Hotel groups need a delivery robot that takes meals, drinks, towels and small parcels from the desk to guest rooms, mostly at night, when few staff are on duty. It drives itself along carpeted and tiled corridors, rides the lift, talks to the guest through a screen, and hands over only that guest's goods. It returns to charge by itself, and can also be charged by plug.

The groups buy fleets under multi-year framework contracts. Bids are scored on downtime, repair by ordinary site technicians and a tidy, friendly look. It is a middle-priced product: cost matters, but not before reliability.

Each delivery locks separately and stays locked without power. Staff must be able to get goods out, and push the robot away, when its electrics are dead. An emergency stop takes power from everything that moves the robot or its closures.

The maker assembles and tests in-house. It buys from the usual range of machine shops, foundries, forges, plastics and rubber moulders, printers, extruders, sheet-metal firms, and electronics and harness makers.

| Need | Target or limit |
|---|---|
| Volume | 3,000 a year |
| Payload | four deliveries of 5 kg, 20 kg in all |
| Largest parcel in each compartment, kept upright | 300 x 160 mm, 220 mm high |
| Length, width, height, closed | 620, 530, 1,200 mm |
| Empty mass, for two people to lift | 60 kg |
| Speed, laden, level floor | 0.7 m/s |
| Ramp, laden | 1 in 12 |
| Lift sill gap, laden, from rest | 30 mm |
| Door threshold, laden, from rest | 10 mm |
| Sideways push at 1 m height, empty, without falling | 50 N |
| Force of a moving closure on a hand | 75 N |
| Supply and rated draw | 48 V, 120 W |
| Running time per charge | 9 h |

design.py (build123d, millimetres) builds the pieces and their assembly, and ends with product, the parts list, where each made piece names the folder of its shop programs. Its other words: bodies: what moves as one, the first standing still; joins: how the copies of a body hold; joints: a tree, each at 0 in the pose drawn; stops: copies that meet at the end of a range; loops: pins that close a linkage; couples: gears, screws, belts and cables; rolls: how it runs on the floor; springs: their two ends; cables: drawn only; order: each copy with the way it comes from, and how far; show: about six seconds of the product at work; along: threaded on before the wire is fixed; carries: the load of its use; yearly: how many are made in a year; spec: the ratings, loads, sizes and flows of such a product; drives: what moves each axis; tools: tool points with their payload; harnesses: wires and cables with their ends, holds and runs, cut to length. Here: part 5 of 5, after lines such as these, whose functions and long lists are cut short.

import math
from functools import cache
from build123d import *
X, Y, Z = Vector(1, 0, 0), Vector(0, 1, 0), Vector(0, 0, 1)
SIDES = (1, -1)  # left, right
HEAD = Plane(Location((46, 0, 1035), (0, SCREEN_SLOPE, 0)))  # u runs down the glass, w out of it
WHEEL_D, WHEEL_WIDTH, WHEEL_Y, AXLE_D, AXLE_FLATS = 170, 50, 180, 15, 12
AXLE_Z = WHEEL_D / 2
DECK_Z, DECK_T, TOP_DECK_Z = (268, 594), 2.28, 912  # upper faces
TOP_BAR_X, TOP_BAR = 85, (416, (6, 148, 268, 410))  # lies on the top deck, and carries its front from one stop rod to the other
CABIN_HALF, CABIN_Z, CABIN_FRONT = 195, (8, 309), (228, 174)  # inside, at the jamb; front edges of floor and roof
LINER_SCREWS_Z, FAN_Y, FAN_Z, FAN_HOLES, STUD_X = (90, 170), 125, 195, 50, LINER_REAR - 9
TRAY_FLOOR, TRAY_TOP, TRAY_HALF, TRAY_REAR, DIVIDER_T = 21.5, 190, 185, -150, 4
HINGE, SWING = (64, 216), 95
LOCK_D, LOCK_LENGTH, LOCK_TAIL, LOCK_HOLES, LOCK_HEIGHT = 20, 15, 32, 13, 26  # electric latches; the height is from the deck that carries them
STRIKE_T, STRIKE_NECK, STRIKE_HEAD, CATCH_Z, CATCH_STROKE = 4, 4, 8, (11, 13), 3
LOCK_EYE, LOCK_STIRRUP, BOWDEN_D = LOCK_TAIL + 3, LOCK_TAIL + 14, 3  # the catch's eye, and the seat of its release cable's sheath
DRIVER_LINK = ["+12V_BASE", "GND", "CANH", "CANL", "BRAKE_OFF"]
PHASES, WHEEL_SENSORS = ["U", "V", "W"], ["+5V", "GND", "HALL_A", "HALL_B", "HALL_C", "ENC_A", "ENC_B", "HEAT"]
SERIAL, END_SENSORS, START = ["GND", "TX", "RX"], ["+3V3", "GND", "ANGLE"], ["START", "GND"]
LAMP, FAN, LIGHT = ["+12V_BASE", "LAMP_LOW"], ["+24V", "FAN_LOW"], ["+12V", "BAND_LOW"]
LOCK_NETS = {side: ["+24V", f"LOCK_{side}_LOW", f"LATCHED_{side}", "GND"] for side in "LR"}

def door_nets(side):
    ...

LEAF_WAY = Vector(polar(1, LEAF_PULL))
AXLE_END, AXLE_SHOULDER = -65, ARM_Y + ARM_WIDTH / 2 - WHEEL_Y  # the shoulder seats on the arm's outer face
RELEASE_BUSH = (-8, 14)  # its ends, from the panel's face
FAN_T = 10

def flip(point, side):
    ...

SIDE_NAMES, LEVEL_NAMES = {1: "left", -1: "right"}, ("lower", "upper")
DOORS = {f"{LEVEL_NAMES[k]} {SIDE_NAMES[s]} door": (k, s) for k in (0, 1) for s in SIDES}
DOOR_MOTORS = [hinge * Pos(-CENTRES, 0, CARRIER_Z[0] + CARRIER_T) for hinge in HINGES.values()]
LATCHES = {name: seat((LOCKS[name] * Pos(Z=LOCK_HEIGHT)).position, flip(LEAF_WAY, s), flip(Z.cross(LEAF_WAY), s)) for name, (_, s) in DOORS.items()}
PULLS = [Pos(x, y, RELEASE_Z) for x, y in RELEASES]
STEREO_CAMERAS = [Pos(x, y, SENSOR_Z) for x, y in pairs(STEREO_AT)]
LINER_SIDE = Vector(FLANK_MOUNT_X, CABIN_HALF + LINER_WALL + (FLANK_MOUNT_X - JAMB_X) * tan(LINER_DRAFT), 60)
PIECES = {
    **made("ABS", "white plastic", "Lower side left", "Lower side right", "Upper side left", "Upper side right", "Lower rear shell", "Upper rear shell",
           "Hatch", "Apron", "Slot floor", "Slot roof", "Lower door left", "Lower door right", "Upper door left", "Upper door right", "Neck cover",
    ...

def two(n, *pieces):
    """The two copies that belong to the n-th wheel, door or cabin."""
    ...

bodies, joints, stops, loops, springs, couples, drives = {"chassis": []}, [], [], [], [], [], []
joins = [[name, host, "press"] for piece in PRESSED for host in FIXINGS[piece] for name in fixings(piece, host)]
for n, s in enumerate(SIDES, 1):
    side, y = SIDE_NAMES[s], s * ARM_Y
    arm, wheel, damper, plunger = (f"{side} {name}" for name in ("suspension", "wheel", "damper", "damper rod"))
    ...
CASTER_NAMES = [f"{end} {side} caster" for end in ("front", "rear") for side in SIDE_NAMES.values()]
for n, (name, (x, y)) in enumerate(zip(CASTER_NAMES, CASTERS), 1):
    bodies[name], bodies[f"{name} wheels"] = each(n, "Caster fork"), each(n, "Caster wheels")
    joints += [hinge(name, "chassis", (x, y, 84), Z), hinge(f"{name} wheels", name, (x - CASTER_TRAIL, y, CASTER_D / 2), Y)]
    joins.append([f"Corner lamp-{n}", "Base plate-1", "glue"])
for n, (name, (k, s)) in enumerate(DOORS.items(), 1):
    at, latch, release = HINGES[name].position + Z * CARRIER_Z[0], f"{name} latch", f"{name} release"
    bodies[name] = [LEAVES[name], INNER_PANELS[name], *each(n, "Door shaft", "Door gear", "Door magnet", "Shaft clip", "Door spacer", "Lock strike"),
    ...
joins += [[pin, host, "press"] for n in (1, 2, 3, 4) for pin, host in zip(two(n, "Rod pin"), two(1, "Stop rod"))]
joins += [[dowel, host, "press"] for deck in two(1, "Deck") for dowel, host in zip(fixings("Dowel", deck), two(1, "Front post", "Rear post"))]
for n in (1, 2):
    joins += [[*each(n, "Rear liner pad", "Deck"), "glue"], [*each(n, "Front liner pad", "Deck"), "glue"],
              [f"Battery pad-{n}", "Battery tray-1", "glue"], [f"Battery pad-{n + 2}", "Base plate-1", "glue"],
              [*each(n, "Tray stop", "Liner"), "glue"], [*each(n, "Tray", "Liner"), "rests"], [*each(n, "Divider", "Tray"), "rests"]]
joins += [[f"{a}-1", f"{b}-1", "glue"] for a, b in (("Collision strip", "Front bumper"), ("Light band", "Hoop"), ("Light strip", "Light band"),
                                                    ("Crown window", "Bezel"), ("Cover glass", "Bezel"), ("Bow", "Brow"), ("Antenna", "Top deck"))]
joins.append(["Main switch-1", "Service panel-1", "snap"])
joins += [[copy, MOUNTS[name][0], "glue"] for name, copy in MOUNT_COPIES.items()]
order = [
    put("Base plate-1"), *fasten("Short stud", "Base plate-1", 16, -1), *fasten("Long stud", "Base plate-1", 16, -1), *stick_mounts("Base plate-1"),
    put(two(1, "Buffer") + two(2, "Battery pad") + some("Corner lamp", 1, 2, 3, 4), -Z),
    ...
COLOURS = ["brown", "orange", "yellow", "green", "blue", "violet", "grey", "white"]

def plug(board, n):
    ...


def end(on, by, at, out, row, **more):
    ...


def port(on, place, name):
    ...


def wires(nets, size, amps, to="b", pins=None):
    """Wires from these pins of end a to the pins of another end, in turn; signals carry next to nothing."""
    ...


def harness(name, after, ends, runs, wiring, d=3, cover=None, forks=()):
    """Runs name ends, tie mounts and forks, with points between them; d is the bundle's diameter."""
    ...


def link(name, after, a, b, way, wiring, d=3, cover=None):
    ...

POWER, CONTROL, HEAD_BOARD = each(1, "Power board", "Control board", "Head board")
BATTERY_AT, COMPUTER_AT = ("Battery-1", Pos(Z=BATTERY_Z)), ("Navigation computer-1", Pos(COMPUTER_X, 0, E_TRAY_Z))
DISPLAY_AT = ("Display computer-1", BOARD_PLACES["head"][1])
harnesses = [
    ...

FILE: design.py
    # 40 ways: 20 for two 8-bit LVDS channels, 4 for their grounds, 4 for the panel's logic, 8 for the backlight with enable and dimming, 4 for USB touch
    link("Display", "@bezel", port(*DISPLAY_AT, "display picture"), port("Display panel-1", HEAD.location, "panel"), [],
         {"kind": "two-channel LVDS and touch cable, 40 ways", "amps": 0.5}, 4.5),
]

for n, s in enumerate(SIDES, 1):
    side, driver = SIDE_NAMES[s], f"Wheel driver board-{n}"
    phases = [[net, f"phases.{k}", f"b.{8 + k}", f"AWG18 silicone {COLOURS[k + 1]}", 4] for k, net in enumerate(PHASES, 1)]
    harnesses += [
        link(f"Drive supply {side}", "@electronics", plug(POWER, 3 + n), plug(driver, 1), [(-148, 3 + s * 84, 175)], wires(["GND", "+48V_DRIVE"], "AWG16 silicone", 3.2)),
        link(f"Driver link {side}", "@electronics", plug(CONTROL, 1 + n), plug(driver, 4), [(-57, s * 90 - 12, 158)], wires(DRIVER_LINK, "AWG24", 0.1), cover="twisted"),
        harness(f"Wheel {side}", "@electronics",
                {"a": plug(driver, 3), "phases": plug(driver, 2), "b": end(f"Hub stator-{n}", "lead", (0, s * (WHEEL_Y + AXLE_END + 5), AXLE_Z + AXLE_FLATS / 2), Z, X, pitch=0.5)},
                [["b", (0, s * 120, 165), (18, s * 92, 196), (34, s * 76, 150), f"{side} wheel", (-38, s * 80, 140), "fork"], ["fork", "a"], ["fork", "phases"]],
                wires(WHEEL_SENSORS, "AWG28 PTFE", 0.05) + phases, 6, "braid", forks=[("fork", (-46, s * 92, 172), Y * s)]),
        link(f"Stereo camera {side}", "@sensors", port(*COMPUTER_AT, f"computer {side}"), port(f"Stereo camera-{n}", STEREO_CAMERAS[n - 1], "stereo"), [],
             {"kind": "USB cable", "amps": 0.4}, 3.5)]

for n, (name, (k, s)) in enumerate(DOORS.items(), 1):
    side, z, board = SIDE_NAMES[s], DECK_Z[k], f"Door board-{k + 1}"
    nets, flank = door_nets(side[0].upper()), f"{side} flank {k + 1}"
    sensor_nets = nets[:8] + [f"{nets[8]}>{END_SENSORS[2]}"]
    harnesses += [
        harness(name.capitalize(), f"@{name} unit",
                {"a": plug(board, 3 + (s < 0)), "motor": port(f"Door motor-{n}", DOOR_MOTORS[n - 1], "motor"), "sensors": plug(f"End sensor board-{n}", 1)},
                [["a", (-192, s * 60, z + 75), f"{side} back {k + 1}", (-163, s * 198, z + LINER_SIDE.Z), flank],
                 [flank, (-40, s * 199, z + 85), (-26, s * 206, z + 100), "motor"], [flank, (-45, s * 201, z + 44), (10, s * 212, z + 42), "sensors"]],
                wires(nets, "AWG26", 0.4, "motor", (1, 2, 3, 4, 7, 8)) + wires(sensor_nets, "AWG26", 0.05, "sensors", (5, 6, 9)), 3.8),
        link(f"Fan {n}", f"@cabin {k + 1}", plug(board, 5 + (s < 0)), end(f"Fan-{n}", "lead", (STUD_X - FAN_T, s * (FAN_Y - 29), z + FAN_Z - 16), -X, Z),
             [(-195, s * 60, z + 170)], wires(FAN, "AWG26", 0.05))]

# Each lock's lead is tied to its deck on the bench, and plugged in when the deck is in place.
# Points of a left lead before, between and after its two mounts there:
LOCK_WAYS = [([(-150, 110, 565)], [], [(165, 140, 586), (182, 88, 582)]), ([(-176, 18, 915)], [(-88, 20, 930), (0, 40, 936)], [(TOP_BAR_X, 110, 928), (112, 120, 932)])]

for n, (name, (k, s)) in enumerate(DOORS.items(), 1):
    side, deck, outward = SIDE_NAMES[s], ("@middle deck", "@head")[k], flip(Z.cross(LEAF_WAY), s)
    mounts = [f"{side} lock {place} {k + 1}" for place in ("riser", "rear", "front")]
    way = [stop for mount, points in zip(mounts, LOCK_WAYS[k]) for stop in (mount, *(flip(p, s) for p in points))]
    lead = end(f"Door lock-{n}", "lead", (LATCHES[name] * Pos(LOCK_TAIL, 0, 4)).position, outward, Z)
    socket = {**plug(f"Door board-{k + 1}", 7 + (s < 0)), "keyed": f"{side} label", "after": deck}
    harnesses.append(link(f"Lock {n}", f"@{name} lock", socket, lead, way, wires(LOCK_NETS[side[0].upper()], "AWG26", 0.25), 2.8, "twisted"))
    harnesses[-1]["holds"][mounts[0]]["after"] = deck

# Release cables: the points of a left one between the latch's stirrup and the bush. The lower ones share the ties of the locks' leads
RELEASE_WAYS = [[(172, 108, 574), (158, 145, 584), (132, 173.5, 585), (70, 171, 585), (-100, 153.5, 585), (-165, 125, 582), (-212, 70, 562)],
                [(80, 168, 926), (0, 184, 918.6), (-80, 178, 917), (-130, 160, 898), (-161, 156, 860), (-164, 162, 810), (-167, 162, 724), (-184, 156, 660), (-212, 110, 580)]]
cables = []
for n, (name, (k, s)) in enumerate(DOORS.items(), 1):
    latch, pull = LATCHES[name], PULLS[n - 1].position
    eye, stirrup = ((latch * Pos(x, 0, sum(CATCH_Z) / 2)).position for x in (LOCK_EYE, LOCK_STIRRUP))
    outward, down = list(latch.x_axis.direction), [0, 0, -1]
    cables.append({"d": BOWDEN_D, "finish": "grey plastic", "through": [
        [f"{name} latch", list(eye), outward], ["chassis", list(stirrup), outward], *(["chassis", list(flip(p, s))] for p in RELEASE_WAYS[k]),
        ["chassis", list(pull + Z * (RELEASE_BUSH[1] + 10)), down], [f"{name} release", list(pull + Z * 9), down]]})


product = {
    "name": "Hotel delivery robot",
    "yearly": 3000,
    "pieces": PIECES,
    "bodies": bodies,
    "joins": joins,
    "joints": joints,
    "stops": stops,
    "loops": loops,
    "springs": springs,
    "couples": couples,
    "drives": drives,
    "rolls": {"along": list(X), "wheels": [["left wheel", "Tyre-1"], ["right wheel", "Tyre-2"],
                                           *([f"{name} wheels", f"Caster wheels-{n}"] for n, name in enumerate(CASTER_NAMES, 1))]},
    "tools": [{"on": f"Tray-{n}", "at": [30, 0, z + CABIN_Z[0] + TRAY_FLOOR], "payload_kg": 10} for n, z in enumerate(DECK_Z, 1)],
    "carries": [{"on": [tray], "newtons": 100} for tray in two(1, "Tray")],
    "harnesses": harnesses,
    "cables": cables,
    "order": order,
    "show": [{"move": {"roll": 700}, "seconds": 1.8},
             {"move": {f"{name} latch": CATCH_STROKE for name in DOORS}, "seconds": 0.2},
             {"move": {"upper left door": SWING, "upper right door": SWING}, "seconds": 1.4},
             {"move": {"lower left door": SWING, "lower right door": SWING}, "seconds": 1.4},
             {"move": {name: 0 for name in DOORS}, "seconds": 1.4},
             {"move": {f"{name} latch": 0 for name in DOORS}, "seconds": 0.2},
             {"move": {"roll": 0}, "seconds": 1.5}],
    # 120 W is the rated draw. Computers, sensors and display take 40 W, and driving half the time 17 W more: the 576 Wh pack lasts 9 hours with a tenth to spare
    "spec": {"size": [552, 478, 1087], "grams": 48000, "volts": 48, "watts": 120, "run_hours": 9},
}
